**Kick-off: folding pocket quadcopter for selfies**

Our customer supplies phone accessories to a large handset maker. They want a small camera quadcopter that a phone owner carries in a jacket pocket, unfolds by hand and flies from the phone. The handset maker reopens the price every year, so our ex-works cost must start at 95 dollars and fall by 3 % a year. Volume is 100,000 a year.

What it must do:

- Folded, everything fits within 150 x 75 x 42 mm.
- Ready to fly, it weighs no more than 220 g.
- It flies for 9 minutes on a charge. The pack is rated 7.6 V, to suit the customer's chargers, and mean draw is 49 W.
- Full lift is at least 1.8 times the weight, for gusts.
- The camera can look straight down and at least 20° above the horizon. The angle may be set before take-off. The video must look steady on a phone.
- The Wi-Fi link to the phone holds at 100 m in the open.
- It works in dry weather from 0 to 40 °C.
- It survives 2,000 foldings, without tools.
- The user changes the battery by hand. A service counter changes a broken arm or propeller without soldering.
- Service software goes in through a micro USB B socket, mouth 6.9 x 1.85 mm.

We have our own injection moulding and final assembly. Outside, we can call on die casters, machine shops, stampers, spring makers, carbon-fibre shops, cold headers, rubber moulders, board assemblers, and dealers in motors, cells and optics.

Please come back with a layout, the main sizing, and an honest list of what still needs testing.

## Design

**What the pocket and the battery allow**

At the 220 g limit each of four rotors carries 0.54 N in hover. Flight time sets the energy: 49 W for 0.15 h is 7.35 Wh. Two 970 mAh cells would just hold that, but they would be flown flat. To keep the usual fifth of the charge for landing, the pack needs 7.35 Wh / 0.8 = 9.2 Wh. Two 3.8 V, 1,220 mAh pouch cells in series give 9.27 Wh at 7.6 V and weigh 49 g. Still larger cells would use up the mass that the rotors must lift, so rotor size has to keep the draw down.

**Rotor size against folded length**

A rotor of 73.6 mm needs 3.9 W of ideal power at 0.54 N, or 16 W for four. With 44 % for blades and motors together, that is 36 W. Electronics add about 8.5 W, which makes 45 W. Rotors of 60 mm would need 44 W plus 8.5 W and break the 49 W limit.

Larger rotors lose on length. The arm must exceed the rotor's radius by 9 mm so that the tips' corners clear the hinge block by about 3 mm. At 73.6 mm the arm is 45.8 mm long, and the folded front and rear motor cups lie 2.2 mm apart. A 90 mm rotor would lengthen the 135 mm body to about 151 mm.

**Arms beside the battery**

Arms folded under the belly would add the height from cup to hub, 17.5 mm, and pass 42 mm. So the arms swing flat through 79°, the front pair rearward and the rear pair forward, into the space on either side of the battery. Two cups of 16.5 mm and a battery waist of 30.2 mm take 63.2 mm of the 67 mm width. A deck overhangs them, with the main electronics above it.

One-piece propellers would cross here, because the folded rotor centres are only 18.7 mm apart. Each propeller therefore has two hinged blades, which lie together along the arm. The hubs stand 5.5 mm below the deck, whose height the battery sets.

**A hinge that holds without a button**

A latch with a release button costs parts and a step for the user. I use a face cam with two rest positions. A spring of 0.8 mm wire, compressed by 4.9 mm at 2.85 N/mm, gives 14 N. The lobes have 35° flanks and bear at 3.75 mm. With friction of 0.2 the arm leans on its stop with 14 x 3.75 x tan 24° = 23 mN m, against 7.5 mN m of motor reaction at its peak. It lets go near 60 mN m, so a bump folds the arm.

The cam stops 5° short of its notch's centre at either end, so it always pushes the arm against the stop. A tooth on the knuckle, swinging in a recess of the body, makes both stops.

The steel pivot pin is pressed into the arm and hangs from a screw with an 8 mm head on the deck. Full lift tilts the arm with 1.02 N x 45.8 mm = 47 mN m, less about 5 for its own weight. The spring's 14 N, less 1 N of lift, keeps the head flat up to 13 N x 4 mm = 52 mN m. The cam is acetal with PTFE grease, for the 2,000 foldings.

**Motors and blades at 26,000 rpm**

I estimate 0.49 N from each rotor at 18,000 rpm with 3.1 mN m. Lift grows with speed squared, so 26,000 rpm gives 1.02 N and takes 6.5 mN m. Geared brushed motors are cheaper to drive, but add gears and wearing brushes at four corners. A bought 1104 outrunner stator drives each rotor directly. At 4,800 rpm/V it gives 2 mN m an ampere, so 4 A less 0.25 A idle makes 7.5 mN m at peak. Its continuous rating is 4.5 mN m, so full lift is for short gusts only. Two 1.5 x 4 x 2 mm ball bearings carry the shaft.

At full speed a 0.4 g blade pulls with 0.0004 kg x 0.018 m x (2,723 rad/s)² = 53 N. A plastic eye clamped by a screw would jam or creep. The blade swings instead on a steel bush, whose flange sits in the aluminium bell, and the screw clamps only the bush. A squeezed O-ring keeps a stowed blade in place.

**A camera tilted by thumb**

A motorised gimbal steadies best, but adds motors, a driver and length. The price decides against it. The camera sits in a drum in the nose and clicks through six positions, 22.5° apart, from straight down to 22.5° up. A stainless leaf makes the clicks. The processor steadies the picture.

**Materials and processes that follow the price**

Carbon tubes need bonded fittings, and magnesium castings need trimming and coating. At 100,000 a year moulding beats both:

- **Arms, hubs and blades:** nylon with 30 % glass. The arms are cored from below, which leaves a trough for the motor leads.
- **Body, top shell, nose and tail covers:** PC-ABS with 1.2 mm general walls and draft. Both hinge blocks, the deck and the battery bay are one moulding, so the four pivots are located by one tool.
- **Motor bases and bell caps:** turned aluminium, because bearing seats and balance need it.
- **Pins and bushes:** cold-headed steel.
- **Heat spreader:** stamped aluminium.

Bought parts are catalogue types where possible: cells, bearings, clips, micro screws, plugs and switches. That gives purchasing something to work with each year.

**Heat above the deck**

The main board makes about 5.5 W and the power board 3 W. A sealed shell would be simpler, but leaves the skin as the only way out. A 15 mm fan in the tail draws air through twelve slots in the deck, and a baffle leads the front six slots' air over the boards. A pad and a graphite liner pass about 3 W into the top shell. I estimate the spreader at 46 K above the air, to be tested. In air of 40 °C that is 86 °C. The top shell, which a hand may touch, stays cooler by the drop across the pad. Both stay open: the processor's own temperature and the skin's must be worked out before release.

The plastic shell also lets two film antennas work from inside.

**Leads, assembly and service**

Three leads from each motor run down the arm, cross the knuckle under the pin and enter the body through a window that is open below. They go in with their plug already fitted.

Each arm is built complete with motor, cover, foot cap, cam and spring, then raised into the body and screwed from above. The USB board, camera and covers follow, then power board, main board with spreader, satellite board and top shell. Battery and propellers come last.

To change an arm, service removes battery, top shell and the cover at that end, pulls one plug and undoes one screw. The tail cover carries ranger, fan and flow camera, so their leads are unplugged too. Both cameras' flex leads have sockets on the main board, because a soldered one would tie the tail cover to it. A propeller comes off with two screws and a pull. The battery snaps in from below on two side tabs.

**Check against the brief**

- **Folded size:** met, 135 x 67 x 40.8 mm of the 150 x 75 x 42 mm allowed, with blades stowed and the camera level. Left pointing down, the camera's hood stands out in front and makes it 142 mm long.
- **Mass:** not shown yet. I estimate about 215 g with leads and solder, only 5 g under the limit of 220 g, so a full set of parts must be weighed.
- **9 minutes at 7.6 V and 49 W:** the voltage is met with 2 x 3.8 V, the time isn't shown. 9.27 Wh x 0.8 / 49 W is 9.1 minutes, with a fifth of the charge left for landing, but this counts on the full rated energy. What the cells give at 6.4 A, cold and aged, has to be worked out and tested. In air above about 34 °C their heat ends the flight sooner.
- **Lift:** to be tested. By my estimate, 4 x 1.02 N is 1.9 times the weight at nominal voltage. 26,000 rpm already takes 5.4 V of back-EMF, so the end of the charge is the critical case. Whether the voltage left at 3.5 A a motor still gives the 1.8 times asked must be calculated; if not, the winding needs more rpm/V.
- **Camera angles:** met, 90° down and 22.5° up, where 20° is asked. Steadiness is to be tested.
- **100 m link:** to be tested.
- **0 to 40 °C:** missed at the hot end, otherwise to be tested. Cells of 970 mAh would be near 66 °C after a flight at 40 °C. The larger ones have a fifth less resistance, so I estimate a rise of 26 K x 0.8 = 21 K, to 61 °C. This is the weakest point of putting them in the middle. Above 60 °C, the usual limit for discharge, pouch cells may swell or catch fire, so the pack reports its temperature over a fifth contact, and the processor lands the aircraft from 55 °C and keeps it down until the pack has cooled. At 2.3 K a minute that leaves 2 minutes for landing, but in air of 40 °C it ends the flight after about 6 minutes. For 9 minutes the cells must stay about 6 K cooler. How to bring more air to them still has to be worked out and tested, and isn't in the model.
- **2,000 foldings:** to be tested. Acetal runs against glass-filled nylon.
- **Battery, arm and propeller changes:** met, without soldering.
- **Micro USB:** met, mouth 6.9 x 1.85 mm, facing down under the nose.
- **Cost:** not costed. Parts, tools and assembly must be priced against the 95 dollars and the 3 % a year before release. The thumb-tilted camera, moulded arms, buttonless hinge and catalogue parts serve it.

design.py (build123d, millimetres) builds the pieces and their assembly, and ends with product, the parts list, where each made piece names the folder of its shop programs. Its other words: bodies: what moves as one, the first standing still; joins: how the copies of a body hold; joints: a tree, each at 0 in the pose drawn; stops: copies that meet at the end of a range; followers: pushed along until they touch; springs: their two ends; cables: drawn only; order: each copy with the way it comes from, and how far; show: about six seconds of the product at work; bends: pressed aside as the other moves; yearly: how many are made in a year; spec: the ratings, loads, sizes and flows of such a product; drives: what moves each axis; balances: it walks, flies, swims or balances. Part 1 of 3:

FILE: design.py
"""Folding pocket quadcopter. The nose points to -x; it stands on its four pivot caps with arms and blades spread."""
import functools
import math

from build123d import *

# ---------------------------------------------------------------- body
LENGTH, WIDTH, HEIGHT = 135, 67, 40.8
END_R = WIDTH / 2
END_X = LENGTH / 2 - END_R
WALL, DRAFT, PLAY, SEAT = 1.2, 1, 0.2, 0.12  # a side: PLAY between mouldings that move, SEAT round what is bonded in
BELLY_Z, FLOOR_Z, DECK_Z, RIM_Z, SEAM_Z = 1.8, 3.3, 24.8, 26.6, 28
RIM_BEVEL, RIM_W = 66, 2.3  # the deck's underside rises toward its edge
DECK_TOP = DECK_Z + WALL
NOSE, TAIL = -1, 1
BLOCK_FACE = {NOSE: 42.1, TAIL: 33.3}  # the blocks' faces toward the battery, from the middle
BLOCK_HALF = {NOSE: 19.8, TAIL: 18.9}
BLOCK_SLANT = {NOSE: (-47, (9, 1.4)), TAIL: (-20, (8, 0.6))}  # flank of the arm's notch toward the battery: where it leaves the knuckle, and its end
NOSE_COVER_X = -51
COVER_SCREWS = {NOSE: [(-62.6, 11.3), (-62.6, -11.3)], TAIL: [(41.4, 15.8), (41.4, -15.8), (61.6, 14), (61.6, -14)]}
SHELL_SCREWS = [(x, y) for x in (-46.6, 45) for y in (-23.7, 23.7)]
SHELL_SEAT_Z, SHELL_SCREW_Z = 26.8, 25.7
VENT_X, VENT_PITCH, VENT_Y, VENT_LENGTHS, VENT_W, VENT_SLANT = 25.5, 4.7, 23.8, (5.6, 6.4, 5.6), 1.1, 17
GRILLE_D, GRILLE_PITCH, GRILLE_RISE, GRILLE_COLUMNS, GRILLE_ROWS, GRILLE_Z = 1.1, 2.1, 1.9, 10, 8, 5.6
USB_X, RESET_Y = -46.6, 11.4
USB_W, USB_T, USB_H = 7.5, 2.45, 5  # shell of a micro USB B socket, mouth 6.9 x 1.85
BAY_WALL_Z, BAY_WALL, LUG_W, LEAD_IN = 23, 1.15, 1.2, 0.8
CATCH_Z, CATCH_WALL, CATCH_POCKET = 19.4, 2.1, 0.9  # a barb's ledge is backed by the wall: 40 MPa under 70 N
BAY_RIB_Y, BAY_RIB_Z, BAY_SLIT_W = 9.5, 17, 1.3
BAY_SLITS = {NOSE: (BAY_RIB_Y - 2.2, BAY_RIB_Y + 2.2), TAIL: (3.5,)}
BAY_LIP = {NOSE: (40, 17.4), TAIL: (31.4, 16.7)}  # the blocks' corners embrace the battery: a lip's tip and its inner face
CONTACT_RIM_W, CONTACT_RIM_H = 1, 0.4
FILM_T = 0.2

# Top shell: the crown from the spine to the seam as (radius, height), and two terraces on it
CROWN = [(0, 36.8), (8.5, 36.5), (15, 35.7), (23.5, 33.6), (30, 31.2), (32.5, 29.8), (33.4, 28.7), (END_R, SEAM_Z)]
PLATEAU = (-30, 22.3, 16, 17)  # centre of its round front, half width, where it starts to flare, radius of the flare
HUMP = (8.3, 14.3, 11, 54)
PLATEAU_RISE, HUMP_RISE, HUMP_GROWTH, TERRACE_W = 1.5, 1.4, 1.1, 2.6
TAIL_DROP = 3.4
BAND_X, BAND_R, BAND_W, INLAY_MARGIN = 53.8, 28, 2.2, 1.7
LAMP_X, LAMP_W = 61, 4.6
BUTTON_X, BUTTON_D, BUTTON_SEAT_Z, BUTTON_TOP_Z = -20.4, 8, 36.4, 38.3
KEY_TRAVEL, BUTTON_FLOAT = 0.25, 0.3  # the button floats, so that it can't hold its switch pressed

# Micro screws, with the pan head of JCIS 10-70, type 2
SCREW_D, SCREW_PITCH, SCREW_HEAD_D, SCREW_HEAD_H, PILOT_D, CLEAR_D, SINK_D, SINK_H, BOSS_D = 1.4, 0.3, 2.5, 0.5, 1.1, 1.6, 2.8, 0.7, 3.2
SCREW_L, MOTOR_SCREW_L, SPREADER_SCREW_L, BLADE_SCREW_L = 4, 3, 6, 6

# ---------------------------------------------------------------- arms, drawn folded along +x from the pivot
PIVOT_X, PIVOT_Y, ARM_L, FOLD = 54.7, 18.5, 45.8, 79
ARM_TOP, ARM_W, KNUCKLE_R, CUP_R = 10.3, 8.2, 5.4, 8.25
BEND_AT = Vector(PIVOT_X - END_X, -PIVOT_Y)  # the folded arm follows the body's round end
BEND_R = BEND_AT.length + KNUCKLE_R
BEND_FROM = math.degrees(math.atan2(PIVOT_Y, END_X - PIVOT_X))
CUP_Y = BEND_R - PIVOT_Y - CUP_R
CUP = Vector(math.sqrt(ARM_L ** 2 - CUP_Y ** 2), CUP_Y)
CUP_BORE, CUP_FLOOR_Z, CUP_HOLE_D, MOTOR_PCD, MOTOR_TURN = 14.5, 3.6, 3.8, 8.5, 23
GATE_W, KNUCKLE_GATE, CUP_GATE_W, CUP_GATE, GATE_TOP_Z = 3, 52, 6.5, 150, 6.2  # ways for the leads; the cup's passes the plug
# The leads leave the knuckle under its pin, through a window of the block that is open below, so that they are laid in with their plug on
LEAD_AT, LEAD_Z, LEAD_TOP_Z, LEAD_WINDOW = 268, 4.45, 5.6, {NOSE: (250, 290), TAIL: (250, 320)}
WIRE_COVER_T, STUB_ROOM, ARM_RIBS = 1, 0.25, (14, 28)
CAP_D, KNUCKLE_BORE, CAP_BARB = 10.8, 8.2, 0.25
CORNERS = {"front left": (NOSE, -1), "front right": (NOSE, 1), "rear left": (TAIL, -1), "rear right": (TAIL, 1)}

# Hinge: a pin that is fast in the arm and runs in the tower, and a face cam, with PTFE grease, that rests short of its notch at either stop.
PIN_D, PIN_PLAY, PIN_SHANK_D, PIN_PRESS, PIN_HEAD_D, PIN_HEAD_H, PIN_SEAT_Z, PIN_MOUTH = 3.5, 0.15, 4, 0.04, 7.4, 1, 6.9, 0.3
PIVOT_SCREW_D, PIVOT_SCREW_PITCH, PIVOT_SCREW_L, PIVOT_HEAD_D, PIVOT_HEAD_H, PIN_TAP_L, PIN_DRILL_L = 2, 0.4, 4, 8, 0.8, 4.8, 6
TOWER_Z, POCKET_TOP_Z, TOWER_D, POCKET_D, GUIDE_D, GUIDE_Z, EAR_SLOT_Z = 10.6, 24.7, 12.8, 8.1, 5.7, 15.3, 13.5
CAM_D, CAM_T, CAM_H, CAM_AT, EAR_R, EAR_W, EAR_PLAY = 7.7, 1.6, 3.6, 161, 4.55, 1.4, 0.15
LOBE_L, LOBE_H, LOBE_TIP, LOBE_FLANK, NOTCH_L, NOTCH_DEPTH, OVERTRAVEL = 7.5, 1.15, 0.4, 35, 8.2, 1, 5
CAM_LIFT = LOBE_L / 2 * math.sin(math.radians(OVERTRAVEL)) * math.tan(math.radians(LOBE_FLANK))
CAM_Z = ARM_TOP - NOTCH_DEPTH + LOBE_H + CAM_LIFT
TOOTH_FROM, TOOTH_TO, TOOTH_R, TOOTH_TOP_Z, RECESS_R, RECESS_Z, RECESS_WALL = 224, 248, 6.7, 9.9, 6.95, 3.6, 1.15
SPRING_D, SPRING_WIRE, SPRING_COILS, SPRING_FREE = 7.6, 0.8, 4, 17.3
SPRING_L = POCKET_TOP_Z - CAM_Z - CAM_T

# ---------------------------------------------------------------- 1104 outrunner, nine teeth and twelve magnets
BELL_D, BELL_TOP_Z, BELL_CAP_Z, BELL_RIM_Z, BELL_SKIRT_Z, BELL_BORE = 13.8, 13.7, 11.9, 12.8, 6.7, 12.8
BELL_HOLE_D, BELL_HOLE_R = 1.6, 4.2
BASE_D, BASE_T, BASE_STEP_D, BASE_TUBE_D, BASE_BORE, BASE_TOP_Z = 11.6, 2, 5.8, 5, 3.3, 11.6
STATOR_D, STATOR_H, STATOR_Z, TEETH, MAGNETS, COIL_END = 11, 4, 6.8, 9, 12, 0.8
BEARING_D, BEARING_W, OUTER_RING_BORE, INNER_RING_D, BALL_D, BALL_PCD, SHAFT_D, COLLAR_D, FLANGE_D = 4, 2, 3.4, 2.2, 0.8, 2.7, 1.5, 2, 2.4
SHAFT_FROM_Z, SHAFT_TO_Z, SHAFT_GROOVE_D, SHAFT_CLIP_D, SHAFT_CLIP_T = 2.3, 18.6, 1.2, 3.2, 0.3
BEARING_PRESS, JOURNAL_PLAY, COLLAR_PLAY = 0.006, 0.005, 0.02  # bearing seats M6; the g5 journal slides through both bearings; the collar's play is for retaining compound

# ---------------------------------------------------------------- rotors
ROTOR_R, HUB_PIN_R, HUB_EYE_D, HUB_WAIST, HUB_STEM_D, HUB_BAR_Z, HUB_TOP_Z = 36.8, 4.6, 5.2, 3.8, 3.4, 16.9, 19.3
BLADE_SCREW_Z, BLADE_HEAD_D, BLADE_HEAD_H, BLADE_SINK_D = 17.9, 2.6, 0.9, 3.2  # DIN 84, M1.4
# Each blade pulls with 54 N at full speed, 50 MPa in its neck. It swings on a steel bush, which is pressed into the hub, stands with its flange in a seat of the bell,
# and takes all of the screw's clamp. An O-ring in the blade's root, squeezed by an eighth, holds the stowed blade with 0.35 N mm
BUSH_D, BUSH_BORE, BUSH_FLANGE_D, BUSH_FLANGE_T, BUSH_SEAT_D, BUSH_PRESS, HUB_PRESS = 2, 1.5, 3.25, 0.3, 3.3, 0.02, 0.015
BLADE_PLAY, ROOT_D, ROOT_BORE, O_RING_CORD, O_RING_SEAT_D, O_RING_SEAT_H = 0.25, 5.4, 2.2, 0.8, 3.4, 1
ROOT_TOP_Z, ROOT_H = HUB_BAR_Z - BLADE_PLAY / 2, HUB_BAR_Z - BELL_TOP_Z - BLADE_PLAY
# Blade sections from its screw: distance, chord seen from above, pitch angle, height of the middle, thickness
BLADE = [(1.4, 4.2, 10, 15.5, 1.95), (5, 4.4, 22, 15.45, 1.7), (9, 9, 25, 16.1, 1.05), (13, 10.8, 22, 16.4, 0.9), (17, 11, 19.5, 16.4, 0.85),
         (21, 10.6, 17, 16.25, 0.8), (25, 9.9, 15, 16.05, 0.8), (29, 9.2, 13.5, 15.85, 0.8), (ROTOR_R - HUB_PIN_R, 8.6, 12.5, 15.7, 0.8)]
BLADE_EDGE, BLADE_NOSE, BLADE_CAMBER = 0.25, 0.8, 0.02  # a round nose and a sharp tail, each with a land for the parting
BLADE_SHOULDER, BLADE_BEVEL = 0.75, 0.8  # the section stays as thick as will fill up to the tail's short bevel
BAR_ANGLE = {"front left": -3, "front right": 0, "rear left": 0, "rear right": 0}

# ---------------------------------------------------------------- camera, drawn round its tilt axis
TILT_X, TILT_Z, TILT_DOWN, TILT_UP, TILT_STEP = -61.5, 7.7, -90, 22.5, 22.5
DRUM_R, HOOD_R, HOOD_FROM, CARRIER_W, CARRIER_WALL, CARRIER_RIM = 5.6, 13, 45, 12.6, 1.1, 1.7
LENS_UP, LENS_D, GLASS_T, MODULE_W, MODULE_L = 5.6, 9.5, 0.5, 8.5, 5.2
SLOT_HALF, SLOT_TOP_Z = CARRIER_W / 2 + PLAY, 20.3
TRUNNION_D, TRUNNION_L, STOP_PEG_D, STOP_PEG_R, STOP_PEG_AT = 2.4, 1.4, 1.8, 4.4, -10
CLICK_R, CLICK_DEPTH = 0.9, 0.25
LEAF_T, LEAF_W, LEAF_FOOT_W, LEAF_BEND_R, LEAF_X, LEAF_END_X, LEAF_PRELOAD = 0.1, 6, 9, 0.6, -55.1, -51.3, 4.5  # its preload is in degrees
STAKE_X, STAKE_Y, STAKE_D, STAKE_HOLE_D, STAKE_HEAD_D, STAKE_HEAD_H = -53, 2.9, 1.1, 1.3, 2.1, 0.55

# ---------------------------------------------------------------- battery
PACK_WAIST = 15.1  # room for the folded motors
PACK_SIDE = [(-41.5, 17.3), (-25, 16), (-22, PACK_WAIST), (12, PACK_WAIST), (15, 16), (33, 16.6)]
PACK_WALL, PACK_RIM_Z, PACK_TOP_Z = 1.1, 21.2, 24.2  # it can be pushed 0.2 past its catches
DIRECTOR_W, DIRECTOR_H, MELT_TRAP = 0.45, 0.3, 0.4  # the lid's energy director
PACK_PAD_XS, PACK_PAD_L, PACK_PAD_W, PACK_PAD_T, PACK_PAD_SEAT = (-25, 26), 6, 16, 1.5, 0.6  # squeezed by a third, they hold the pack on its catches with 5 N
LATCH_SLITS, LATCH_SLIT_W, LATCH_ROOT_Z, BARB_L, BARB, BARB_H = (-14, 4), 1.6, 11.5, 8, 0.8, 1.6
LATCH_X = sum(LATCH_SLITS) / 2
GAUGE_X, GAUGE_YS, GAUGE_D, PACK_BUTTON_Y, PACK_BUTTON_D = -37.4, (10.7, 5.9, 1.1, -3.7), 1.6, -9.5, 3.8
PACK_BUTTON_PROUD, PACK_BUTTON_DISH, GAUGE_FLOAT = 0.1, 0.4, 0.15  # a fingertip moves the button 0.55, and its switch needs 0.4
WINDOW_X, WINDOW_PITCH, WINDOW_L, WINDOW_W, WINDOW_R = -4.8, 13.5, 8.8, 19, 2.2
SIDE_HOLES_X, SIDE_HOLES_Z, SIDE_HOLE_D, SIDE_HOLE_PITCH = -34.3, 7.3, 1, 2
CELL_X, CELL_L, CELL_W, CELL_T, CELL_TAB_Y, CELL_TAB_LAP = 0.5, 60, 26, 8.4, 7, 2.6
FOAM_L, FOAM_W, FOAM_T = 40, 20, 3.5  # it lies in a gap of 3.4 and lets the cells swell by a tenth
SENSOR_X, SENSOR_L, SENSOR_W, SENSOR_T, SENSOR_PAD_Z, SENSOR_PITCH = -25, 4, 3.6, 0.5, 7, 1.8  # the thermistor on the upper cell
PACK_BOARD_X, PACK_BOARD_Z, PACK_BOARD_W, PACK_BOARD_H, PACK_BOARD_T = -34.8, 4, 30, 18.8, 0.8
HOLD_RIB_L, HOLD_RIB_W, HOLD_RIB_GAP = 2.4, 0.8, 0.05  # the lid's ribs over that board's edge
CONTACT_X, CONTACT_L, CONTACT_W, CONTACT_PITCH, CONTACT_Z, CONTACT_GAP = -38, 4.8, 10, 2, 18.6, 0.6

# ---------------------------------------------------------------- boards and sensors
POWER_Z, POWER_T, POWER_L, POWER_W, POWER_TONGUE_X, POWER_TONGUE_W = 27.7, 1.2, 93, 43, 61, 6
POWER_TOP = POWER_Z + POWER_T
POWER_SCREWS = [(x, y) for x in (-27, 27) for y in (-6, 6)]
MAIN_Z, MAIN_T, MAIN_X, MAIN_L, MAIN_W = 31.4, 1, -13, 58, 40
MAIN_TOP = MAIN_Z + MAIN_T
MAIN_SCREWS = [(x, y) for x in (-26, 5) for y in (-17.3, 17.3)]
POST_HOLE_D = 4
SOC_X, SOC_W, SOC_T, PAD_T, PAD_GAP = -1, 14, 1.2, 0.75, 0.5
SPREADER_X, SPREADER_L, SPREADER_TOP_W, SPREADER_T, SPREADER_BEND, SPREADER_HOLE_D = -12, 43, 19.8, 1.5, 45, 11
# Of the main board's 5.5 W, 3 go through a pad and a graphite liner into the top shell (15 K/W in the rotors' wash), and the rest into the fan's air,
# which a baffle leads over boards and spreader (0.09 W/K). With the power board's 3 W the air warms by 20 K and the spreader by 46 K
SHELL_PAD_X, SHELL_PAD_L, SHELL_PAD_W, SHELL_PAD_T = 4, 10, 16, 3.5
LINER_X, LINER_L, LINER_W, LINER_T = -17, 66, 42, 0.1
BAFFLE_X, BAFFLE_T, BAFFLE_TOP = -17, 1.05, [(21.9, 32.3), (30, 29.3), (31.2, SEAM_Z)]
SHIELD_X, SHIELD_L, SHIELD_W, SHIELD_H, SHIELD_T = -28.8, 10, 20, 1.5, 0.2
STACK_X, STACK_L, STACK_W = -11, 4, 16
SOCKET_L, SOCKET_H, PLUG_OUT = 4.5, 2, 1.5
MOTOR_WAYS, MOTOR_SOCKET_Y, SMALL_WAYS, SMALL_SOCKET_Y, SIGNAL_WAYS, SIGNAL_SOCKET_Y = (3, 1.5), 15, (2, 1), 6.5, (6, 0.8), {NOSE: -8.5, TAIL: -6.5}
FLEX_Y, FLEX_SOCKET_L, FLEX_SOCKET_W, FLEX_SOCKET_H = 7, 3.5, 9.6, 1
GPS_X, GPS_Z, GPS_L, GPS_W, GPS_T, PATCH_W, PATCH_T = 31, 33.6, 22, 28, 0.8, 18, 4
GPS_SCREWS = [(27, y) for y in (-11.4, 11.4)]
USB_BOARD_Z, USB_BOARD_L, USB_BOARD_W, USB_BOARD_T = 7.2, 5.2, 26.4, 1.2
USB_SCREWS = [(USB_X, y) for y in (-7, 7)]
RIBBON_HOLE_Y, RIBBON_HOLE_PITCH, RIBBON_PAD_X, RIBBON_PAD_Y, RIBBON_PAD_PITCH = -11, 1.35, 40, -8.5, 1.1
RANGER_AT, RANGER_D, RANGER_H, MESH_D, SLEEVE_D, SLEEVE_H, SLEEVE_PRESS, MESH_Z, MESH_T = (43.7, -5.2), 13, 9, 14.2, 15.2, 7, 0.25, 2.8, 0.3
FLOW_AT, FLOW_D, FLOW_GLASS_T, FLOW_BARREL_D, FLOW_SEAT_Z = (52.6, 6), 7.5, 0.6, 6, 6
FAN_X, FAN_W, FAN_T, DUCT_X, DUCT_HALF, DUCT_TOP_Z = 62.3, 15, 4, 61.2, 10.4, 19.6
ANTENNA_Y, ANTENNA_L, ANTENNA_W = 26.4, 24, 5

LOW = (Align.CENTER, Align.CENTER, Align.MIN)
HIGH = (Align.CENTER, Align.CENTER, Align.MAX)
SLOPE = math.tan(math.radians(DRAFT))


def polar(r, angle):
    return Vector(r, 0).rotate(Axis.Z, angle)


def drafted(outline, z0, z1, angle=DRAFT):
    """The outline, true at z0, drawn in by the draft on its way up or down to z1."""
    faces = [f if f.normal_at().Z > 0 else -f for f in outline.faces()]
    solids = [Solid.extrude_taper(f, (0, 0, abs(z1 - z0)), angle) for f in faces]
    return [Pos(0, 0, z0) * (s if (s.center().Z > 0) == (z1 > z0) else s.mirror(Plane.XY)) for s in solids]


def peg(d, z0, z1, at=(0, 0), angle=DRAFT):
    """A round boss or core pin, d at z0 and drafted toward z1."""
    plane = Plane((*at, z0), z_dir=(0, 0, z1 - z0))
    return Solid.make_cone(d / 2, d / 2 - abs(z1 - z0) * math.tan(math.radians(angle)), abs(z1 - z0), plane)


def rib(x0, x1, y0, y1, z0, z1, angle=DRAFT):
    """A rectangular rib or pocket, true at z0 and drafted toward z1."""
    return drafted(Pos((x0 + x1) / 2, (y0 + y1) / 2) * Face.make_rect(abs(x1 - x0), abs(y1 - y0)), z0, z1, angle)[0]


def slab(z0, z1, x0=-100, x1=100, y0=-100, y1=100):
    return Solid.make_box(x1 - x0, y1 - y0, z1 - z0, Plane((x0, y0, z0)))


def both_sides(*solids):
    return [*solids, *(s.mirror(Plane.XZ) for s in solids)]


def at_pivots(end, *solids):
    """Solids drawn round the front right pivot, at both pivots of that end."""
    pair = both_sides(*(Pos(-PIVOT_X, PIVOT_Y) * s for s in solids))
    return pair if end == NOSE else [s.mirror(Plane.YZ) for s in pair]


def sector(r0, r1, start, stop):
    with BuildSketch() as face:
        with BuildLine():
            for r in (r0, r1):
                CenterArc((0, 0), r, start, stop - start)
            for angle in (start, stop):
                Line(polar(r0, angle), polar(r1, angle))
        make_face()
    return face.sketch


def stadium(inset=0):
    with BuildSketch() as plan:
        SlotOverall(LENGTH - 2 * inset, WIDTH - 2 * inset)
    return plan.sketch


# ================================================================ top shell
def ease(t):
    t = min(max(t + 0.5, 0), 1)
    return t * t * (3 - 2 * t)


def within(x, y, front, half, flare_x, flare_r):
    """How far a point lies inside a terrace's outline: a round front, straight sides, and arcs that flare out behind."""
    if x < flare_x:
        return half - math.hypot(min(x - front, 0), y)
    return math.hypot(x - flare_x, abs(y) - half - flare_r) - flare_r


def terraces(x, y, inset):
    plateau = PLATEAU_RISE * ease((within(x, y, *PLATEAU) - inset) / (TERRACE_W + 1.5 * ease((-x - 42) / 20)))
    hump = (HUMP_RISE + HUMP_GROWTH * ease((x - 16) / 28)) * ease((within(x, y, *HUMP) - inset) / (TERRACE_W + 4.5 * ease((x - 36) / 32)))
    return plateau + hump - TAIL_DROP * ease((x - 56) / 36)


@functools.cache
def dome(wall=0.0, step=1.0):
    """The solid under the top shell's skin, or under its inside if a wall is given: sections lofted along the body."""
    skirt = polar(1, 2 * DRAFT - 90)
    crown, count = Edge.make_spline([Vector(p) for p in CROWN], [Vector(1, 0), skirt]), 200
    line = [crown @ (k / count) + (crown % (k / count)).rotate(Axis.Z, -90) * wall for k in range(count + 1)]
    girth = crown.length

    def point(along, across):
        spine = min(max(along, -END_X), END_X)
        run = math.hypot(along - spine, across)
        k, share = divmod(min(run / girth * count, count - 1e-9), 1)
        at = line[int(k)] + (line[int(k) + 1] - line[int(k)]) * share + skirt * max(run - girth, 0)
        x, y = spine + (along - spine) * at.X / (run or 1), across * at.X / (run or 1)
        return Vector(x, y, at.Y + terraces(x, y, 0.4 * wall) * math.sin(math.pi / 2 * min(max((girth - run - 2) / 10, 0), 1)) ** 2)

    reach = girth + 1.5
    rows, columns = round((END_X + reach) / step), round(reach / step)
    sections = [[point((END_X + reach) * i / rows, reach * j / columns) for j in range(-columns, columns + 1)] for i in range(-rows, rows + 1)]
    skin = Shell.make_loft([Wire([Edge.make_spline(s, parameters=list(range(len(s))))]) for s in sections]).face()
    half = min(slab(SEAM_Z - wall / 2, HEIGHT + 10, y0=0).split(skin, keep=Keep.ALL), key=lambda s: s.bounding_box(optimal=False).size.Y)
    return half + half.mirror(Plane.XZ)


def shell_room(drop=0.0):
    return Pos(0, 0, -drop) * dome(WALL, 1.4)


def band_prism(grow=0.0, margin=INLAY_MARGIN):
    with BuildPart() as prism:
        with BuildSketch(Plane.XY.offset(DECK_Z)):
            with Locations((BAND_X + BAND_R, 0)):
                Circle(BAND_R + BAND_W / 2 + grow)
                Circle(BAND_R - BAND_W / 2 - grow, mode=Mode.SUBTRACT)
            add(stadium(margin), mode=Mode.INTERSECT)
        extrude(amount=HEIGHT - DECK_Z + 1)
    return prism.part


def lamp_prism(grow=0.0, margin=INLAY_MARGIN):
    with BuildPart() as prism:
        with BuildSketch(Plane.XY.offset(DECK_Z)):
            with Locations((LAMP_X + 10, 0)):
                SlotOverall(20 + 2 * grow, LAMP_W + 2 * grow)
            add(stadium(margin), mode=Mode.INTERSECT)
        extrude(amount=HEIGHT - DECK_Z + 1)
    return prism.part


@functools.cache
def make_top_shell():
    post = lambda at, z: peg(BOSS_D + 0.2, HEIGHT, z, at, 0.6) - peg(PILOT_D, z, HEIGHT, at, 0.55)  # cored to the wall
    posts = [post(at, SHELL_SEAT_Z) for at in SHELL_SCREWS]
    with BuildPart() as room:
        add(shell_room())
        add(posts, mode=Mode.SUBTRACT)
        add(peg(BUTTON_D + 3, HEIGHT, BUTTON_SEAT_Z + BUTTON_FLOAT, (BUTTON_X, 0)), mode=Mode.SUBTRACT)
    with BuildPart() as shell:
        add(dome())
        add(room.part, mode=Mode.SUBTRACT)
        add([p & slab(SHELL_SEAT_Z, SEAM_Z) for p in posts])
        with Locations((BUTTON_X, 0, BUTTON_SEAT_Z)):
            Cylinder(BUTTON_D / 2 + PLAY, 5, align=LOW, mode=Mode.SUBTRACT)
        add([band_prism(SEAT, INLAY_MARGIN - SEAT), lamp_prism(SEAT, INLAY_MARGIN - SEAT)], mode=Mode.SUBTRACT)
    return shell.part


def inlay(prism, flange_margin):
    """A piece that lies flush in a slot of the top shell, with a flange that is bonded to the inside."""
    with BuildPart() as flange:
        add(prism(0.9, flange_margin))
        add(shell_room(0.06), mode=Mode.INTERSECT)
    with BuildPart() as piece:
        add(prism())
        add(dome(), mode=Mode.INTERSECT)
        add(flange.part)
        add(shell_room(1.3), mode=Mode.SUBTRACT)
    return piece.part


def make_tail_band():
    return inlay(band_prism, 3.2)


def make_lamp_window():
    return inlay(lamp_prism, 2.6)


def make_power_button():
    key_top = MAIN_TOP + 1.5
    with BuildPart() as button:
        with BuildSketch(Plane.XZ):
            r, top, seat = BUTTON_D / 2, BUTTON_TOP_Z - BUTTON_SEAT_Z, key_top - BUTTON_SEAT_Z
            Polygon((0, seat), (0.9, seat), (1, top - 1.1), (r - 1.1, top - 1.1), (r - 1, -1), (r + 1, -1), (r + 1, 0), (r, 0),
                    (r - 0.05, top - 0.4), (r - 0.5, top), (0, top), align=None)
        revolve(axis=Axis.Z)
    return button.part


# ================================================================ lower body
def block_plan(end, inset=0.0):
    """The nose or tail block at the seam: the body's round end, two pivot towers and the face toward the battery."""
    tower_r, half = END_R - BEND_AT.length - inset, BLOCK_HALF[end] - inset
    shoulder = Vector(-END_X, 0) + polar(END_R - inset, BEND_FROM)
    waist = Vector(-PIVOT_X + math.sqrt(tower_r ** 2 - (half - PIVOT_Y) ** 2), half)
    corner = Vector(-BLOCK_FACE[end] - inset, half)
    flip = lambda p: Vector(p.X, -p.Y)
    with BuildSketch() as plan:
        with BuildLine():
            ThreePointArc(flip(shoulder), (inset - LENGTH / 2, 0), shoulder)
            RadiusArc(shoulder, waist, tower_r)
            Polyline(waist, corner, flip(corner), flip(waist))
            RadiusArc(flip(waist), flip(shoulder), tower_r)
        make_face()
        if end == TAIL:
            mirror(about=Plane.YZ, mode=Mode.REPLACE)
    return plan.sketch


def notch(end, grow=0.0, top=TOWER_Z):
    """The room in a block for an arm's knuckle and its swing, round the front right pivot."""
    r, front = KNUCKLE_R + 0.35, BEND_FROM + FOLD
    angle, (x, y) = BLOCK_SLANT[end]
    with BuildSketch() as plan:
        with BuildLine():
            ThreePointArc(polar(r, front), polar(r, 270), polar(r, angle))
            Polyline(polar(r, angle), (x, y), (x, 12), polar(r, front) + polar(18, front - 90), polar(r, front))
        make_face()
        if grow:
            offset(amount=grow, kind=Kind.INTERSECTION)
    return drafted(plan.sketch, BELLY_Z - 0.5, top)[0]


def stop_recess(inset=0.0):
    """In plan, the recess in which a knuckle's tooth swings; its ends are the arm's stops."""
    aside = math.degrees(inset / KNUCKLE_R)
    return sector(KNUCKLE_R - 0.8, RECESS_R - inset, TOOTH_FROM + aside, TOOTH_TO + FOLD - aside)


def fan_duct():
    """The room between fan and grille, and the fan's window in front of it; both open downward."""
    with BuildSketch() as plan:
        with Locations((END_X, 0)):
            Circle(END_R - WALL - (SEAM_Z - FLOOR_Z) * SLOPE)
        with Locations((DUCT_X + WALL, 0)):
            Rectangle(10, 2 * DUCT_HALF, align=(Align.MIN, Align.CENTER), mode=Mode.INTERSECT)
    half = FAN_W / 2 + 0.35
    return [*drafted(plan.sketch, FLOOR_Z, DUCT_TOP_Z), rib(DUCT_X - 1, DUCT_X + 2, -half, half, FLOOR_Z, FLOOR_Z + FAN_W + PLAY, 0.6)]


def camera_slot():
    return rib(-LENGTH / 2 - 3, TILT_X + 3.4, -SLOT_HALF - 0.2, SLOT_HALF + 0.2, BELLY_Z - 0.5, SLOT_TOP_Z, 0.6)


@functools.cache
def block(end):
    """The outside of the nose or tail block with its cover."""
    with BuildPart() as solid:
        add(drafted(block_plan(end), SEAM_Z, BELLY_Z))
        tip, inner = BAY_LIP[end]
        add(both_sides(rib(end * tip, end * (BLOCK_FACE[end] + 2), inner, BLOCK_HALF[end], SEAM_Z, BELLY_Z)))
        add(at_pivots(end, notch(end)), mode=Mode.SUBTRACT)
    return solid.part


def cover_bosses(end):
    """Bosses for a cover's screws, each tied to the nearest wall."""
    bosses = []
    for x, y in COVER_SCREWS[end]:
        outward = math.degrees(math.atan2(y, x - math.copysign(END_X, x) if abs(x) > PIVOT_X else 0))
        with BuildSketch() as plan:
            with Locations(Location((x, y), outward) * Pos(2, 0)):
                SlotCenterToCenter(4, BOSS_D + 0.2)
        bosses += drafted(plan.sketch, FLOOR_Z - 1, FLOOR_Z + 5)
    return bosses


@functools.cache
def block_room(end):
    """The hollow of a block, open above and toward its cover."""
    with BuildPart() as room:
        add(drafted(block_plan(end, WALL), SEAM_Z, FLOOR_Z))
        behind_recess = drafted(stop_recess(-RECESS_WALL), FLOOR_Z - 1, TOWER_Z + WALL)
        add(at_pivots(end, notch(end, WALL, TOWER_Z + WALL), *behind_recess, peg(TOWER_D, TOWER_Z, DECK_TOP)), mode=Mode.SUBTRACT)
        add(cover_bosses(end), mode=Mode.SUBTRACT)
        if end == TAIL:  # hood that keeps the fan's air from turning back
            add(rib(DUCT_X, LENGTH / 2 + 1, -DUCT_HALF - WALL, DUCT_HALF + WALL, FLOOR_Z, DUCT_TOP_Z + WALL, 0.6), mode=Mode.SUBTRACT)
            add(at_pivots(end, peg(2.4, FLOOR_Z - 1, FLOOR_Z + 5, (-6.7, -2.7))), mode=Mode.SUBTRACT)  # webs from the rear bosses to the corners
        else:  # cheeks for the camera's trunnions and stop peg, and bosses for the USB board
            stop_x = TILT_X + polar(STOP_PEG_R, STOP_PEG_AT - TILT_DOWN).X - STOP_PEG_D / 2
            stop_z = TILT_Z + polar(STOP_PEG_R, STOP_PEG_AT - TILT_DOWN).Y
            for x, z in ((TILT_X + TRUNNION_D / 2 + 1.35, TILT_Z + 2.3), (stop_x + (stop_z - FLOOR_Z + 1) * SLOPE, stop_z + 1)):
                add(rib(-LENGTH / 2 - 1, x, -SLOT_HALF - 1.5, SLOT_HALF + 1.5, FLOOR_Z - 1, z), mode=Mode.SUBTRACT)
            for x, y in USB_SCREWS:
                with BuildSketch(mode=Mode.PRIVATE) as boss:
                    with Locations((x + 2, y)):
                        SlotCenterToCenter(4, BOSS_D + 0.2)
                add(drafted(boss.sketch, FLOOR_Z - 1, USB_BOARD_Z), mode=Mode.SUBTRACT)
    return room.part


def cam_pocket():
    """The tower's pocket for cam and spring, and the pin's bearing, all with lead-ins, round the front right pivot."""
    half, bore = EAR_W / 2 + EAR_PLAY, PIN_D + PIN_PLAY + 2 * (DECK_TOP - GUIDE_Z) * math.tan(math.radians(0.55))
    with BuildPart() as pocket:
        add([peg(POCKET_D, TOWER_Z, POCKET_TOP_Z, angle=0.6), peg(POCKET_D + PIN_MOUTH, TOWER_Z, TOWER_Z + PIN_MOUTH, angle=30)])
        add(Rot(0, 0, CAM_AT) * rib(-EAR_R - EAR_PLAY, EAR_R + EAR_PLAY, -half, half, TOWER_Z, EAR_SLOT_Z, 0.6))
        with BuildSketch(Location((0, 0, TOWER_Z), CAM_AT) * Plane.YZ):
            Trapezoid(2 * (half + PIN_MOUTH), 2 * PIN_MOUTH, 50, align=(Align.CENTER, Align.MIN))
        extrude(amount=EAR_R + EAR_PLAY / 2, both=True)
        add(peg(GUIDE_D, POCKET_TOP_Z, GUIDE_Z, angle=0.6), mode=Mode.SUBTRACT)
        add([peg(bore, GUIDE_Z, DECK_TOP, angle=0.55), peg(bore + 2 * PIN_MOUTH, GUIDE_Z, GUIDE_Z + 3 * PIN_MOUTH, angle=25)])
    return pocket.part


def pack_side(out=0.0):
    """The battery's side, carried on into the blocks."""
    (front, front_y), *middle, (rear, rear_y) = PACK_SIDE
    return [(x, y + out) for x, y in ((front - 1.3, front_y), *middle, (rear + 1, rear_y))]


def eased(hanging, size, axis=None, end=0):
    """A hanging rib with a lead-in on its lower edges, or on the first or last of them along an axis."""
    edges = hanging.edges().group_by(Axis.Z)[0]
    return hanging.chamfer(size, None, [edges.sort_by(axis)[end]] if axis else edges)


def usb_outline(grow=0.0):
    w, t, corner = USB_W / 2 + grow, USB_T / 2 + grow, 0.9
    with BuildSketch() as outline:
        Polygon((-t, -w), (t - corner, -w), (t, corner - w), (t, w - corner), (t - corner, w), (-t, w), align=None)
    return outline.sketch


def grille_holes():
    places = [((c - (GRILLE_COLUMNS - 1 - r % 2) / 2) * GRILLE_PITCH, GRILLE_Z + r * GRILLE_RISE) for r in range(GRILLE_ROWS) for c in range(GRILLE_COLUMNS - r % 2)]
    return [Solid.make_cylinder(GRILLE_D / 2, 5, Plane((LENGTH / 2 - 4, y, z), z_dir=(1, 0, 0))) for y, z in places]


def latch_pocket():
    return rib(LATCH_X - BARB_L / 2 - 0.5, LATCH_X + BARB_L / 2 + 0.5, PACK_WAIST - 0.4, PACK_WAIST + PLAY + CATCH_POCKET, DECK_TOP + 1, PACK_RIM_Z, 0.6)


def bay_slits():
    """The slits in both blocks' faces toward the battery."""
    return both_sides(*(rib(end * (face - 0.6), end * (face + 2.4), y - BAY_SLIT_W / 2, y + BAY_SLIT_W / 2, DECK_TOP, BAY_RIB_Z)
                        for end, face in BLOCK_FACE.items() for y in BAY_SLITS[end]))


def baffle():
    """Shuts the way under and beside the power board, so that the front vents' air passes over boards and spreader."""
    side = [(BAFFLE_TOP[0][0], POWER_Z - PLAY), *BAFFLE_TOP, (BAFFLE_TOP[-1][0], DECK_TOP)]
    with BuildPart() as wall:
        with BuildSketch(Plane.YZ.offset(BAFFLE_X)):
            side[0] = (side[0][0] - PLAY / 2, side[0][1])
            Polygon(*side[::-1], *[(-y, z) for y, z in side], align=None)
        extrude(amount=BAFFLE_T, both=True)
        add(rib(BAFFLE_X - BAFFLE_T / 2, BAFFLE_X + BAFFLE_T / 2, -END_R, END_R, DECK_TOP, HEIGHT, 0.6), mode=Mode.INTERSECT)
    return wall.part


@functools.cache
def make_body():
    with BuildPart() as body:
        add(drafted(stadium(), SEAM_Z, RIM_Z) + drafted(stadium((SEAM_Z - RIM_Z) * SLOPE), RIM_Z, DECK_Z, RIM_BEVEL))
        for end in (NOSE, TAIL):
            add(block(end))
        add([slab(0, FLOOR_Z, x1=NOSE_COVER_X), slab(0, FLOOR_Z, x0=0)], mode=Mode.SUBTRACT)
        add(drafted(stadium(RIM_W), SEAM_Z, DECK_TOP, 45) + [block_room(NOSE), block_room(TAIL)], mode=Mode.SUBTRACT)
        # Tongues that locate the top shell
        with BuildSketch(Plane.XY.offset(SEAM_Z)):
            add(stadium(WALL + PLAY))
            add(stadium(RIM_W), mode=Mode.SUBTRACT)
            Rectangle(2 * (PIVOT_X - 6), WIDTH, mode=Mode.INTERSECT)
        extrude(amount=0.7)
        # Battery bay: side walls, catch walls with their lugs and pockets, two ribs at its front, and the rim round the contacts
        with BuildSketch(mode=Mode.PRIVATE) as side:
            Polygon(*pack_side(PLAY), *pack_side(PLAY + BAY_WALL + 0.1)[::-1], align=None)
        y = PACK_WAIST
        lugs = [eased(rib(x - LUG_W / 2, x + LUG_W / 2, y - 1.4, y + 1.6, DECK_Z, CATCH_Z + PLAY, 0.6), 0.3) for x in LATCH_SLITS]
        catch = eased(rib(LATCH_SLITS[0] - 1.5, LATCH_SLITS[1] + 1.5, y + PLAY, y + PLAY + CATCH_WALL, DECK_Z, CATCH_Z, 0.6), LEAD_IN, Axis.Y)
        front_rib = eased(rib(-BLOCK_FACE[NOSE] - 1, PACK_SIDE[0][0] - 0.1, BAY_RIB_Y - 0.9, BAY_RIB_Y + 0.9, DECK_Z, BAY_RIB_Z), LEAD_IN, Axis.X, -1)
        add(both_sides(*drafted(side.sketch, DECK_Z, BAY_WALL_Z, 0.6), catch, *lugs, front_rib))
        rim = PLAY + CONTACT_RIM_W
        add(rib(-BLOCK_FACE[NOSE] - 0.5, CONTACT_X + CONTACT_L / 2 + rim, -CONTACT_W / 2 - rim, CONTACT_W / 2 + rim, DECK_Z, DECK_Z - CONTACT_RIM_H))
        add(both_sides(latch_pocket()) + bay_slits(), mode=Mode.SUBTRACT)
        # Hinge towers: stop recesses, windows for the leads, and cam pockets
        mouth = Solid.extrude(Pos(0, 0, RECESS_Z) * stop_recess().face(), (0, 0, -RECESS_Z))
        for end in (NOSE, TAIL):
            window = drafted(sector(RECESS_R - 0.5, RECESS_R + RECESS_WALL + 0.3, *LEAD_WINDOW[end]), FLOOR_Z, LEAD_TOP_Z)
            add(at_pivots(end, mouth, *drafted(stop_recess(), RECESS_Z, TOWER_Z, 0.6), *window, cam_pocket()), mode=Mode.SUBTRACT)
        # Camera slot, with seats for the trunnions that open downward
        add(camera_slot(), mode=Mode.SUBTRACT)
        with BuildSketch(Plane.XZ):
            r = TRUNNION_D / 2 + PLAY / 2
            with BuildLine():
                seat = CenterArc((TILT_X, TILT_Z), r, 0, 180)
                Polyline(seat @ 1, (TILT_X - r - 0.1, BELLY_Z), (TILT_X + r + 0.1, BELLY_Z), seat @ 0)
            make_face()
        extrude(amount=SLOT_HALF + 1.8, both=True, mode=Mode.SUBTRACT)
        # Posts for the boards and seats for the top shell
        add([peg(BOSS_D + 0.3, DECK_TOP, z, at) for places, z in ((MAIN_SCREWS, MAIN_Z), (POWER_SCREWS, POWER_Z), (GPS_SCREWS, GPS_Z)) for at in places])
        add([peg(SINK_D + 2, DECK_TOP, SHELL_SEAT_Z, at) for at in SHELL_SCREWS])
        add(baffle())
        with Locations([(*at, MAIN_Z) for at in MAIN_SCREWS], [(*at, GPS_Z) for at in GPS_SCREWS]):
            Cylinder(PILOT_D / 2, 4.2, align=HIGH, mode=Mode.SUBTRACT)
        with Locations([(*at, USB_BOARD_Z) for at in USB_SCREWS], [(*at, POWER_Z) for at in POWER_SCREWS]):
            Cylinder(PILOT_D / 2, 3.8, align=HIGH, mode=Mode.SUBTRACT)
        with Locations([(*at, FLOOR_Z) for at in COVER_SCREWS[NOSE] + COVER_SCREWS[TAIL]]):
            Cylinder(PILOT_D / 2, 3.8, align=LOW, mode=Mode.SUBTRACT)
        with Locations([(*at, SHELL_SCREW_Z) for at in SHELL_SCREWS]):
            Cylinder(CLEAR_D / 2, 4, mode=Mode.SUBTRACT)
            Cylinder(SINK_D / 2, 1, align=HIGH, mode=Mode.SUBTRACT)
        # Vents, the opening for the battery contacts, the USB socket, the reset pinhole and the tail grille
        with BuildSketch(Plane.XY.offset(DECK_Z)):
            for k, length in enumerate(VENT_LENGTHS):
                with Locations([Location((end * (VENT_X + k * VENT_PITCH), side * VENT_Y), 90 - end * side * VENT_SLANT) for end, side in CORNERS.values()]):
                    SlotOverall(length, VENT_W)
        extrude(amount=WALL, mode=Mode.SUBTRACT)
        with Locations((CONTACT_X, 0, DECK_TOP)):
            Box(CONTACT_L + 2 * PLAY, CONTACT_W + 2 * PLAY, WALL + CONTACT_RIM_H, align=HIGH, mode=Mode.SUBTRACT)
        with BuildSketch(Plane.XY.offset(BELLY_Z)):
            with Locations((USB_X, 0)):
                add(usb_outline(PLAY))
            with Locations((USB_X, RESET_Y)):
                Circle(0.55)
        extrude(amount=FLOOR_Z - BELLY_Z, mode=Mode.SUBTRACT)
        add(fan_duct() + grille_holes(), mode=Mode.SUBTRACT)
    return body.part


def cover_holes(end):
    return [Solid.make_cylinder(d / 2, h, Plane((*at, BELLY_Z))) for at in COVER_SCREWS[end] for d, h in ((SINK_D, SINK_H), (CLEAR_D, FLOOR_Z - BELLY_Z))]


def make_nose_cover(staked=True):
    with BuildPart() as cover:
        add(block(NOSE))
        ears = at_pivots(NOSE, Solid.extrude(stop_recess(SEAT).face(), (0, 0, FLOOR_Z)))  # they close the stop recesses
        add(slab(0, FLOOR_Z, x1=NOSE_COVER_X - SEAT).fuse(*ears), mode=Mode.INTERSECT)
        add(cover_holes(NOSE), mode=Mode.SUBTRACT)
        with Locations((TILT_X + 3, 0, BELLY_Z)):  # the slot ends where the plate is still thick enough to fill
            Box(14, 2 * SLOT_HALF + 0.3, 5, align=(Align.MAX, Align.CENTER, Align.CENTER), mode=Mode.SUBTRACT)
        with Locations((TILT_X, 0, TILT_Z)):
            Cylinder(DRUM_R + PLAY, 2 * SLOT_HALF + 0.3, rotation=(90, 0, 0), mode=Mode.SUBTRACT)
        # Posts under the trunnions, the pad that ends the upward tilt, and studs for the detent leaf
        r = TRUNNION_D / 2
        add(both_sides(rib(TILT_X - r, TILT_X + r, SLOT_HALF + 0.2, SLOT_HALF + 1.4, FLOOR_Z, TILT_Z - r - 0.1)))
        stop = polar(STOP_PEG_R, STOP_PEG_AT - TILT_UP)
        add(rib(TILT_X + stop.X - 0.6, TILT_X + stop.X + 1, -SLOT_HALF - 1.4, -SLOT_HALF - 0.2, FLOOR_Z, TILT_Z + stop.Y - STOP_PEG_D / 2))
        with Locations([(STAKE_X, side * STAKE_Y, FLOOR_Z) for side in (-1, 1)]):
            Cylinder(STAKE_D / 2, LEAF_T + STAKE_HEAD_H * (1 if staked else (STAKE_HEAD_D / STAKE_D) ** 2), align=LOW)
            if staked:
                with Locations((0, 0, LEAF_T)):
                    Cylinder(STAKE_HEAD_D / 2, STAKE_HEAD_H, align=LOW)
    return cover.part


def make_tail_cover():
    with BuildPart() as cover:
        add(block(TAIL))
        add(slab(0, FLOOR_Z), mode=Mode.INTERSECT)
        add(cover_holes(TAIL), mode=Mode.SUBTRACT)
        # Seats for ranger, flow camera and fan
        add([peg(SLEEVE_D + 2.1, FLOOR_Z, MESH_Z + 3, RANGER_AT), peg(FLOW_BARREL_D + 2 * WALL, FLOOR_Z, FLOW_SEAT_Z, FLOW_AT)])
        face, edge = FAN_X - FAN_T / 2, FAN_W / 2 + SEAT
        add(both_sides(rib(face - WALL, face, 5, edge + WALL, FLOOR_Z, FLOOR_Z + 2.5), rib(face - WALL, DUCT_X - PLAY, edge, edge + WALL, FLOOR_Z, FLOOR_Z + 2.5)))
        with Locations((*RANGER_AT, MESH_Z)):
            Cylinder(SLEEVE_D / 2, 4, align=LOW, mode=Mode.SUBTRACT)
            Cone(MESH_D / 2 + 0.4, MESH_D / 2, MESH_Z - BELLY_Z, align=HIGH, mode=Mode.SUBTRACT)
        with Locations((*FLOW_AT, BELLY_Z)):
            Cylinder(FLOW_D / 2 + SEAT, FLOW_GLASS_T, align=LOW, mode=Mode.SUBTRACT)
        add(peg(FLOW_BARREL_D + 3 * SEAT, FLOW_SEAT_Z, BELLY_Z, FLOW_AT), mode=Mode.SUBTRACT)
    return cover.part


def film_outline():
    (front, front_y), *middle, (rear, rear_y) = [(x, y - 0.4) for x, y in PACK_SIDE]
    y, rim = PACK_WAIST - 0.4, 2 * PLAY + CONTACT_RIM_W
    middle[2:2] = [(LATCH_SLITS[0] - 1, y), (LATCH_SLITS[0] - 1, y - 1.3), (LATCH_SLITS[1] + 1, y - 1.3), (LATCH_SLITS[1] + 1, y)]
    side = [(CONTACT_X + CONTACT_L / 2 + rim, CONTACT_W / 2 + rim), (front, CONTACT_W / 2 + rim), (front, front_y), *middle, (rear, rear_y)]
    return side[::-1] + [(x, -y) for x, y in side]


def make_bay_film():
    with BuildPart() as film:
        with BuildSketch():
            Polygon(*film_outline(), align=None)
        extrude(amount=FILM_T)
    return film.part


# ================================================================ arms
def arm_band(inset=0.0):
    """The arm's beam in plan: an arc round the body's end, then straight to the cup."""
    outer, inner = BEND_R - inset, BEND_R - ARM_W + inset
    with BuildSketch() as band:
        with BuildLine():
            a = CenterArc(BEND_AT, outer, 90, BEND_FROM - 90)
            b = CenterArc(BEND_AT, inner, 90, BEND_FROM - 90)
            Line(a @ 1, b @ 1)
            Polyline(a @ 0, (CUP.X, (a @ 0).Y), (CUP.X, (b @ 0).Y), b @ 0)
        make_face()
    return band.sketch


def trough_plan(inset, grow=0.0):
    """The trough for the leads, with its gates through knuckle and cup."""
    with BuildSketch() as plan:
        add(arm_band(inset - grow))
        Circle(KNUCKLE_R + 0.3 - grow, mode=Mode.SUBTRACT)
        with Locations(CUP):
            Circle(CUP_R + 0.3 - grow, mode=Mode.SUBTRACT)
        with Locations(Location(polar(KNUCKLE_R, KNUCKLE_GATE), KNUCKLE_GATE)):
            Rectangle(4, GATE_W + 2 * grow)
        with Locations(Location(CUP + polar(7.55, CUP_GATE), CUP_GATE)):
            Rectangle(3.3 + 2 * grow, CUP_GATE_W + 2 * grow)
    return plan.sketch


def lobes(depth, length):
    """A V ridge along x with its tip at z = -depth: the cam's lobes and the knuckle's notches."""
    half = LOBE_TIP / 2 + depth / math.tan(math.radians(LOBE_FLANK))
    with BuildPart() as ridge:
        with BuildSketch(Plane.YZ):
            Polygon((-half, 0), (-LOBE_TIP / 2, -depth), (LOBE_TIP / 2, -depth), (half, 0), align=None)
        extrude(amount=length / 2, both=True)
        Cylinder(length / 2 - 0.01, 4, mode=Mode.INTERSECT)
    return ridge.part


def arm_plan():
    inner_y = BEND_R - ARM_W - PIVOT_Y
    with BuildSketch() as plan:
        with BuildLine():
            outer = CenterArc(BEND_AT, BEND_R, 90, BEND_FROM - 90)
            meet = math.degrees(math.acos((KNUCKLE_R ** 2 + BEND_AT.length ** 2 - (BEND_R - ARM_W) ** 2) / (2 * KNUCKLE_R * BEND_AT.length)))
            knuckle = CenterArc((0, 0), KNUCKLE_R, BEND_FROM, 180 + meet)
            inner = RadiusArc(knuckle @ 1, (BEND_AT.X, inner_y), BEND_R - ARM_W)
            neck = Line(inner @ 1, (CUP.X - math.sqrt(CUP_R ** 2 - (inner_y - CUP.Y) ** 2), inner_y))
            cup = ThreePointArc(neck @ 1, CUP + Vector(CUP_R, 0), CUP + Vector(0, CUP_R))
            Line(cup @ 1, outer @ 0)
        make_face()
        fillet(plan.vertices().sort_by_distance(neck @ 1)[0], 7)
        fillet(plan.vertices().sort_by_distance(knuckle @ 1)[0], 3)
    return plan.sketch


def tooth_plan():
    return sector(KNUCKLE_R - 0.8, TOOTH_R, TOOTH_FROM, TOOTH_TO)


def arm_hollow():
    """All that is cored out of the arm from below."""
    with BuildPart() as beam:
        add(drafted(arm_band(1.6), BELLY_Z, ARM_TOP - WALL, 0.6))
        add([peg(2 * KNUCKLE_R + 0.8, ARM_TOP, BELLY_Z - 1, angle=0.6), peg(2 * CUP_R + 0.8, ARM_TOP, BELLY_Z - 1, (CUP.X, CUP.Y), 0.6)], mode=Mode.SUBTRACT)
        add([rib(x - 0.5, x + 0.5, 0, 20, ARM_TOP, GATE_TOP_Z) for x in ARM_RIBS], mode=Mode.SUBTRACT)
    with BuildPart() as hollow:
        add(beam.part)
        add(Rot(0, 0, KNUCKLE_GATE) * rib(3, 7.5, -GATE_W / 2 + 0.2, GATE_W / 2 - 0.2, BELLY_Z, GATE_TOP_Z))
        add(Location(CUP, CUP_GATE) * rib(6.1, 9.1, -CUP_GATE_W / 2 + 0.2, CUP_GATE_W / 2 - 0.2, BELLY_Z, GATE_TOP_Z))
        add(drafted(sector(KNUCKLE_BORE / 2 - 0.5, TOOTH_R + 0.5, LEAD_AT - FOLD - 7, LEAD_AT + 7), BELLY_Z, LEAD_TOP_Z, 3))
        with BuildSketch(Plane.XY.offset(BELLY_Z)):
            add(trough_plan(1))
        extrude(amount=WIRE_COVER_T)
        with Locations((0, 0, BELLY_Z)):
            Cylinder(KNUCKLE_BORE / 2, 1.5, align=LOW)
        add(peg(KNUCKLE_BORE, BELLY_Z + 1.5, PIN_SEAT_Z))
    return hollow.part

@functools.cache
def make_arm_ccw():
    with BuildPart() as arm:
        add(drafted(arm_plan(), BELLY_Z, ARM_TOP, 0.6))
        fillet(arm.faces().sort_by(Axis.Z)[-1].edges(), 0.35)
        add(drafted(tooth_plan(), RECESS_Z, TOOTH_TOP_Z, 0.6))  # the stop tooth
        add(arm_hollow(), mode=Mode.SUBTRACT)
        add(peg(CUP_BORE, ARM_TOP, CUP_FLOOR_Z, (CUP.X, CUP.Y), 0.6), mode=Mode.SUBTRACT)
        with Locations((CUP.X, CUP.Y, BELLY_Z)):
            Cylinder(CUP_HOLE_D / 2, 5, mode=Mode.SUBTRACT)
            with PolarLocations(MOTOR_PCD / 2, 4, MOTOR_TURN):
                Cylinder(CLEAR_D / 2, 5, mode=Mode.SUBTRACT)
                Cylinder(SINK_D / 2, SINK_H, align=LOW, mode=Mode.SUBTRACT)
        # The pin's seat, and notches for the cam at both rests
        with Locations((0, 0, PIN_SEAT_Z)):
            seat = (PIN_SHANK_D - PIN_PRESS) / 2
            Cylinder(seat, ARM_TOP - PIN_SEAT_Z, align=LOW, mode=Mode.SUBTRACT)
            Cone(seat + PIN_MOUTH, seat, PIN_MOUTH, align=LOW, mode=Mode.SUBTRACT)
        for angle in (CAM_AT + OVERTRAVEL, CAM_AT - FOLD - OVERTRAVEL):
            add(Location((0, 0, ARM_TOP), angle) * lobes(NOTCH_DEPTH, NOTCH_L), mode=Mode.SUBTRACT)
    return arm.part


def make_arm_cw():
    with BuildPart() as arm:
        add(make_arm_ccw())
        mirror(about=Plane.XZ, mode=Mode.REPLACE)
    return arm.part


def make_wire_cover_ccw():
    """Closes the trough into a duct, through which the leads can still be drawn."""
    with BuildPart() as cover:
        with BuildSketch():
            add(trough_plan(1, -SEAT))
            Circle(KNUCKLE_BORE / 2 + CAP_BARB, mode=Mode.SUBTRACT)
            with Locations((0, BEND_R - PIVOT_Y - 1 - STUB_ROOM)):  # its outer edge leaves room for the stub of the mould's gate
                Rectangle(2 * ARM_L, 1, align=(Align.CENTER, Align.MIN), mode=Mode.SUBTRACT)
        extrude(amount=WIRE_COVER_T)
    return cover.part


def make_wire_cover_cw():
    with BuildPart() as cover:
        add(make_wire_cover_ccw())
        mirror(about=Plane.XZ, mode=Mode.REPLACE)
    return cover.part


def make_pivot_cap():
    """A foot, with a barbed spigot that is pushed into the knuckle and can be prised out."""
    r, spigot = CAP_D / 2, KNUCKLE_BORE / 2 + 0.05
    with BuildPart() as cap:
        with BuildSketch(Plane.XZ):
            with BuildLine():
                face = Line((0, 0), (1.5, 0))
                crown = TangentArc(face @ 1, (r - 0.5, 0.7), tangent=(1, 0))
                Polyline(crown @ 1, (r - 0.05, 1.2), (r, BELLY_Z), (spigot, BELLY_Z), (spigot, BELLY_Z + 0.4), (KNUCKLE_BORE / 2 + CAP_BARB, BELLY_Z + 0.6),
                         (spigot - 0.3, BELLY_Z + 1.3), (spigot - 1.3, BELLY_Z + 1.3), (spigot - 1.4, BELLY_Z), (0, BELLY_Z), (0, 0))
            make_face()
        revolve(axis=Axis.Z)
    return cap.part


def pin_profile():
    """Outside of the pivot pin as (radius, z) from its seat: head, knurled shank and journal."""
    r, shank, head, step, top = PIN_D / 2, PIN_SHANK_D / 2, PIN_HEAD_D / 2, ARM_TOP - PIN_SEAT_Z, DECK_TOP - PIN_SEAT_Z
    return [(0, -PIN_HEAD_H), (head - 0.2, -PIN_HEAD_H), (head, 0.2 - PIN_HEAD_H), (head, 0), (shank, 0), (shank, step - 0.5), (r, step),
            (r, top - PIN_MOUTH), (r - PIN_MOUTH, top), (0, top)]


def make_pivot_pin():
    pilot = (PIVOT_SCREW_D - PIVOT_SCREW_PITCH) / 2
    with BuildPart() as pin:
        with BuildSketch(Plane.XZ):
            Polygon(*pin_profile(), align=None)
        revolve(axis=Axis.Z)
        with Locations((0, 0, DECK_TOP - PIN_SEAT_Z)):
            Cylinder(PIVOT_SCREW_D / 2, PIN_TAP_L, align=HIGH, mode=Mode.SUBTRACT)
            Cylinder(pilot, PIN_DRILL_L, align=HIGH, mode=Mode.SUBTRACT)
    return pin.part


def make_hinge_cam():
    """Two opposite ears take the torque as a pure couple, and the sleeve keeps the cam square on the pin."""
    with BuildPart() as cam:
        with BuildSketch():
            Circle(CAM_D / 2)
            Rectangle(2 * EAR_R, EAR_W)
        extrude(amount=CAM_T)
        chamfer(cam.faces().sort_by(Axis.Z)[-1].edges(), PIN_MOUTH)
        add([lobes(LOBE_H, LOBE_L), peg(GUIDE_D, CAM_T, CAM_H)])
        Cylinder((PIN_D + PLAY) / 2, 2 * CAM_H, mode=Mode.SUBTRACT)
        Cone(PIN_SHANK_D / 2 + 0.4, PIN_SHANK_D / 2 + PLAY, LOBE_H, align=HIGH, mode=Mode.SUBTRACT)
    return cam.part


def make_hinge_spring():
    return tube(SPRING_D, SPRING_D - 2 * SPRING_WIRE, SPRING_L)


# ================================================================ motors and rotors
def base_profile():
    step_z, top = STATOR_Z - CUP_FLOOR_Z, BASE_TOP_Z - CUP_FLOOR_Z
    return [(BASE_D / 2, 0), (BASE_D / 2, BASE_T), (BASE_STEP_D / 2, BASE_T), (BASE_STEP_D / 2, step_z), (BASE_TUBE_D / 2, step_z), (BASE_TUBE_D / 2, top)]


def make_motor_base():
    top = BASE_TOP_Z - CUP_FLOOR_Z
    with BuildPart() as base:
        with BuildSketch(Plane.XZ):
            seat, bore = (BEARING_D - BEARING_PRESS) / 2, BASE_BORE / 2
            Polygon((seat, 0), *base_profile(), (seat, top), (seat, top - BEARING_W), (bore, top - BEARING_W), (bore, BEARING_W), (seat, BEARING_W), align=None)
        revolve(axis=Axis.Z)
        rims = base.edges().filter_by(GeomType.CIRCLE).group_by(Axis.Z)
        chamfer(rims[0] + rims[-1], 0.1)
        with PolarLocations(MOTOR_PCD / 2, 4):
            Cylinder(SCREW_D / 2, BASE_T, align=LOW, mode=Mode.SUBTRACT)
    return base.part


def make_bell_cap():
    rim, top = BELL_RIM_Z - BELL_CAP_Z, BELL_TOP_Z - BELL_CAP_Z
    with BuildPart() as cap:
        with BuildSketch(Plane.XZ):
            Polygon((COLLAR_D / 2, 0), (BELL_BORE / 2 - 0.15, 0), (BELL_BORE / 2, 0.15), (BELL_BORE / 2, rim), (BELL_D / 2, rim), (BELL_D / 2, top - 0.5),
                    (BELL_D / 2 - 0.5, top), (COLLAR_D / 2, top), align=None)
        revolve(axis=Axis.Z)
        with PolarLocations(BELL_HOLE_R, 2, 90):
            Cylinder(BELL_HOLE_D / 2, top, align=LOW, mode=Mode.SUBTRACT)
        with PolarLocations(HUB_PIN_R, 2):  # tapped for the blade screws, with seats for the bushes
            with Locations((0, 0, top)):
                CounterBoreHole(SCREW_D / 2, BUSH_SEAT_D / 2, BUSH_FLANGE_T)
    return cap.part


def shaft_profile(stock=0.0):
    """The motor shaft as (radius, z) without its groove; the collar is bonded into the bell up to its flange, and the tip centres the hub."""
    r, flange, collar, tip = (d / 2 + stock for d in (SHAFT_D - JOURNAL_PLAY, FLANGE_D, COLLAR_D - COLLAR_PLAY, SHAFT_D))
    length = SHAFT_TO_Z - SHAFT_FROM_Z
    low, seat, high = (z - SHAFT_FROM_Z for z in (BASE_TOP_Z, BELL_CAP_Z, BELL_TOP_Z))
    return [(0, 0), (r - 0.15, 0), (r, 0.15), (r, low), (flange, low), (flange, seat), (collar, seat), (collar, high - 0.1), (collar - 0.1, high),
            (tip, high), (tip, length - 0.2), (tip - 0.2, length), (0, length)]


def make_motor_shaft():
    with BuildPart() as shaft:
        with BuildSketch(Plane.XZ):
            Polygon(*shaft_profile(), align=None)
            with Locations((SHAFT_GROOVE_D / 2, CUP_FLOOR_Z - SHAFT_FROM_Z)):  # groove for a DIN 6799 clip, size 1.2
                Rectangle(1, SHAFT_CLIP_T + 0.05, align=(Align.MIN, Align.MAX), mode=Mode.SUBTRACT)
        revolve(axis=Axis.Z)
    return shaft.part
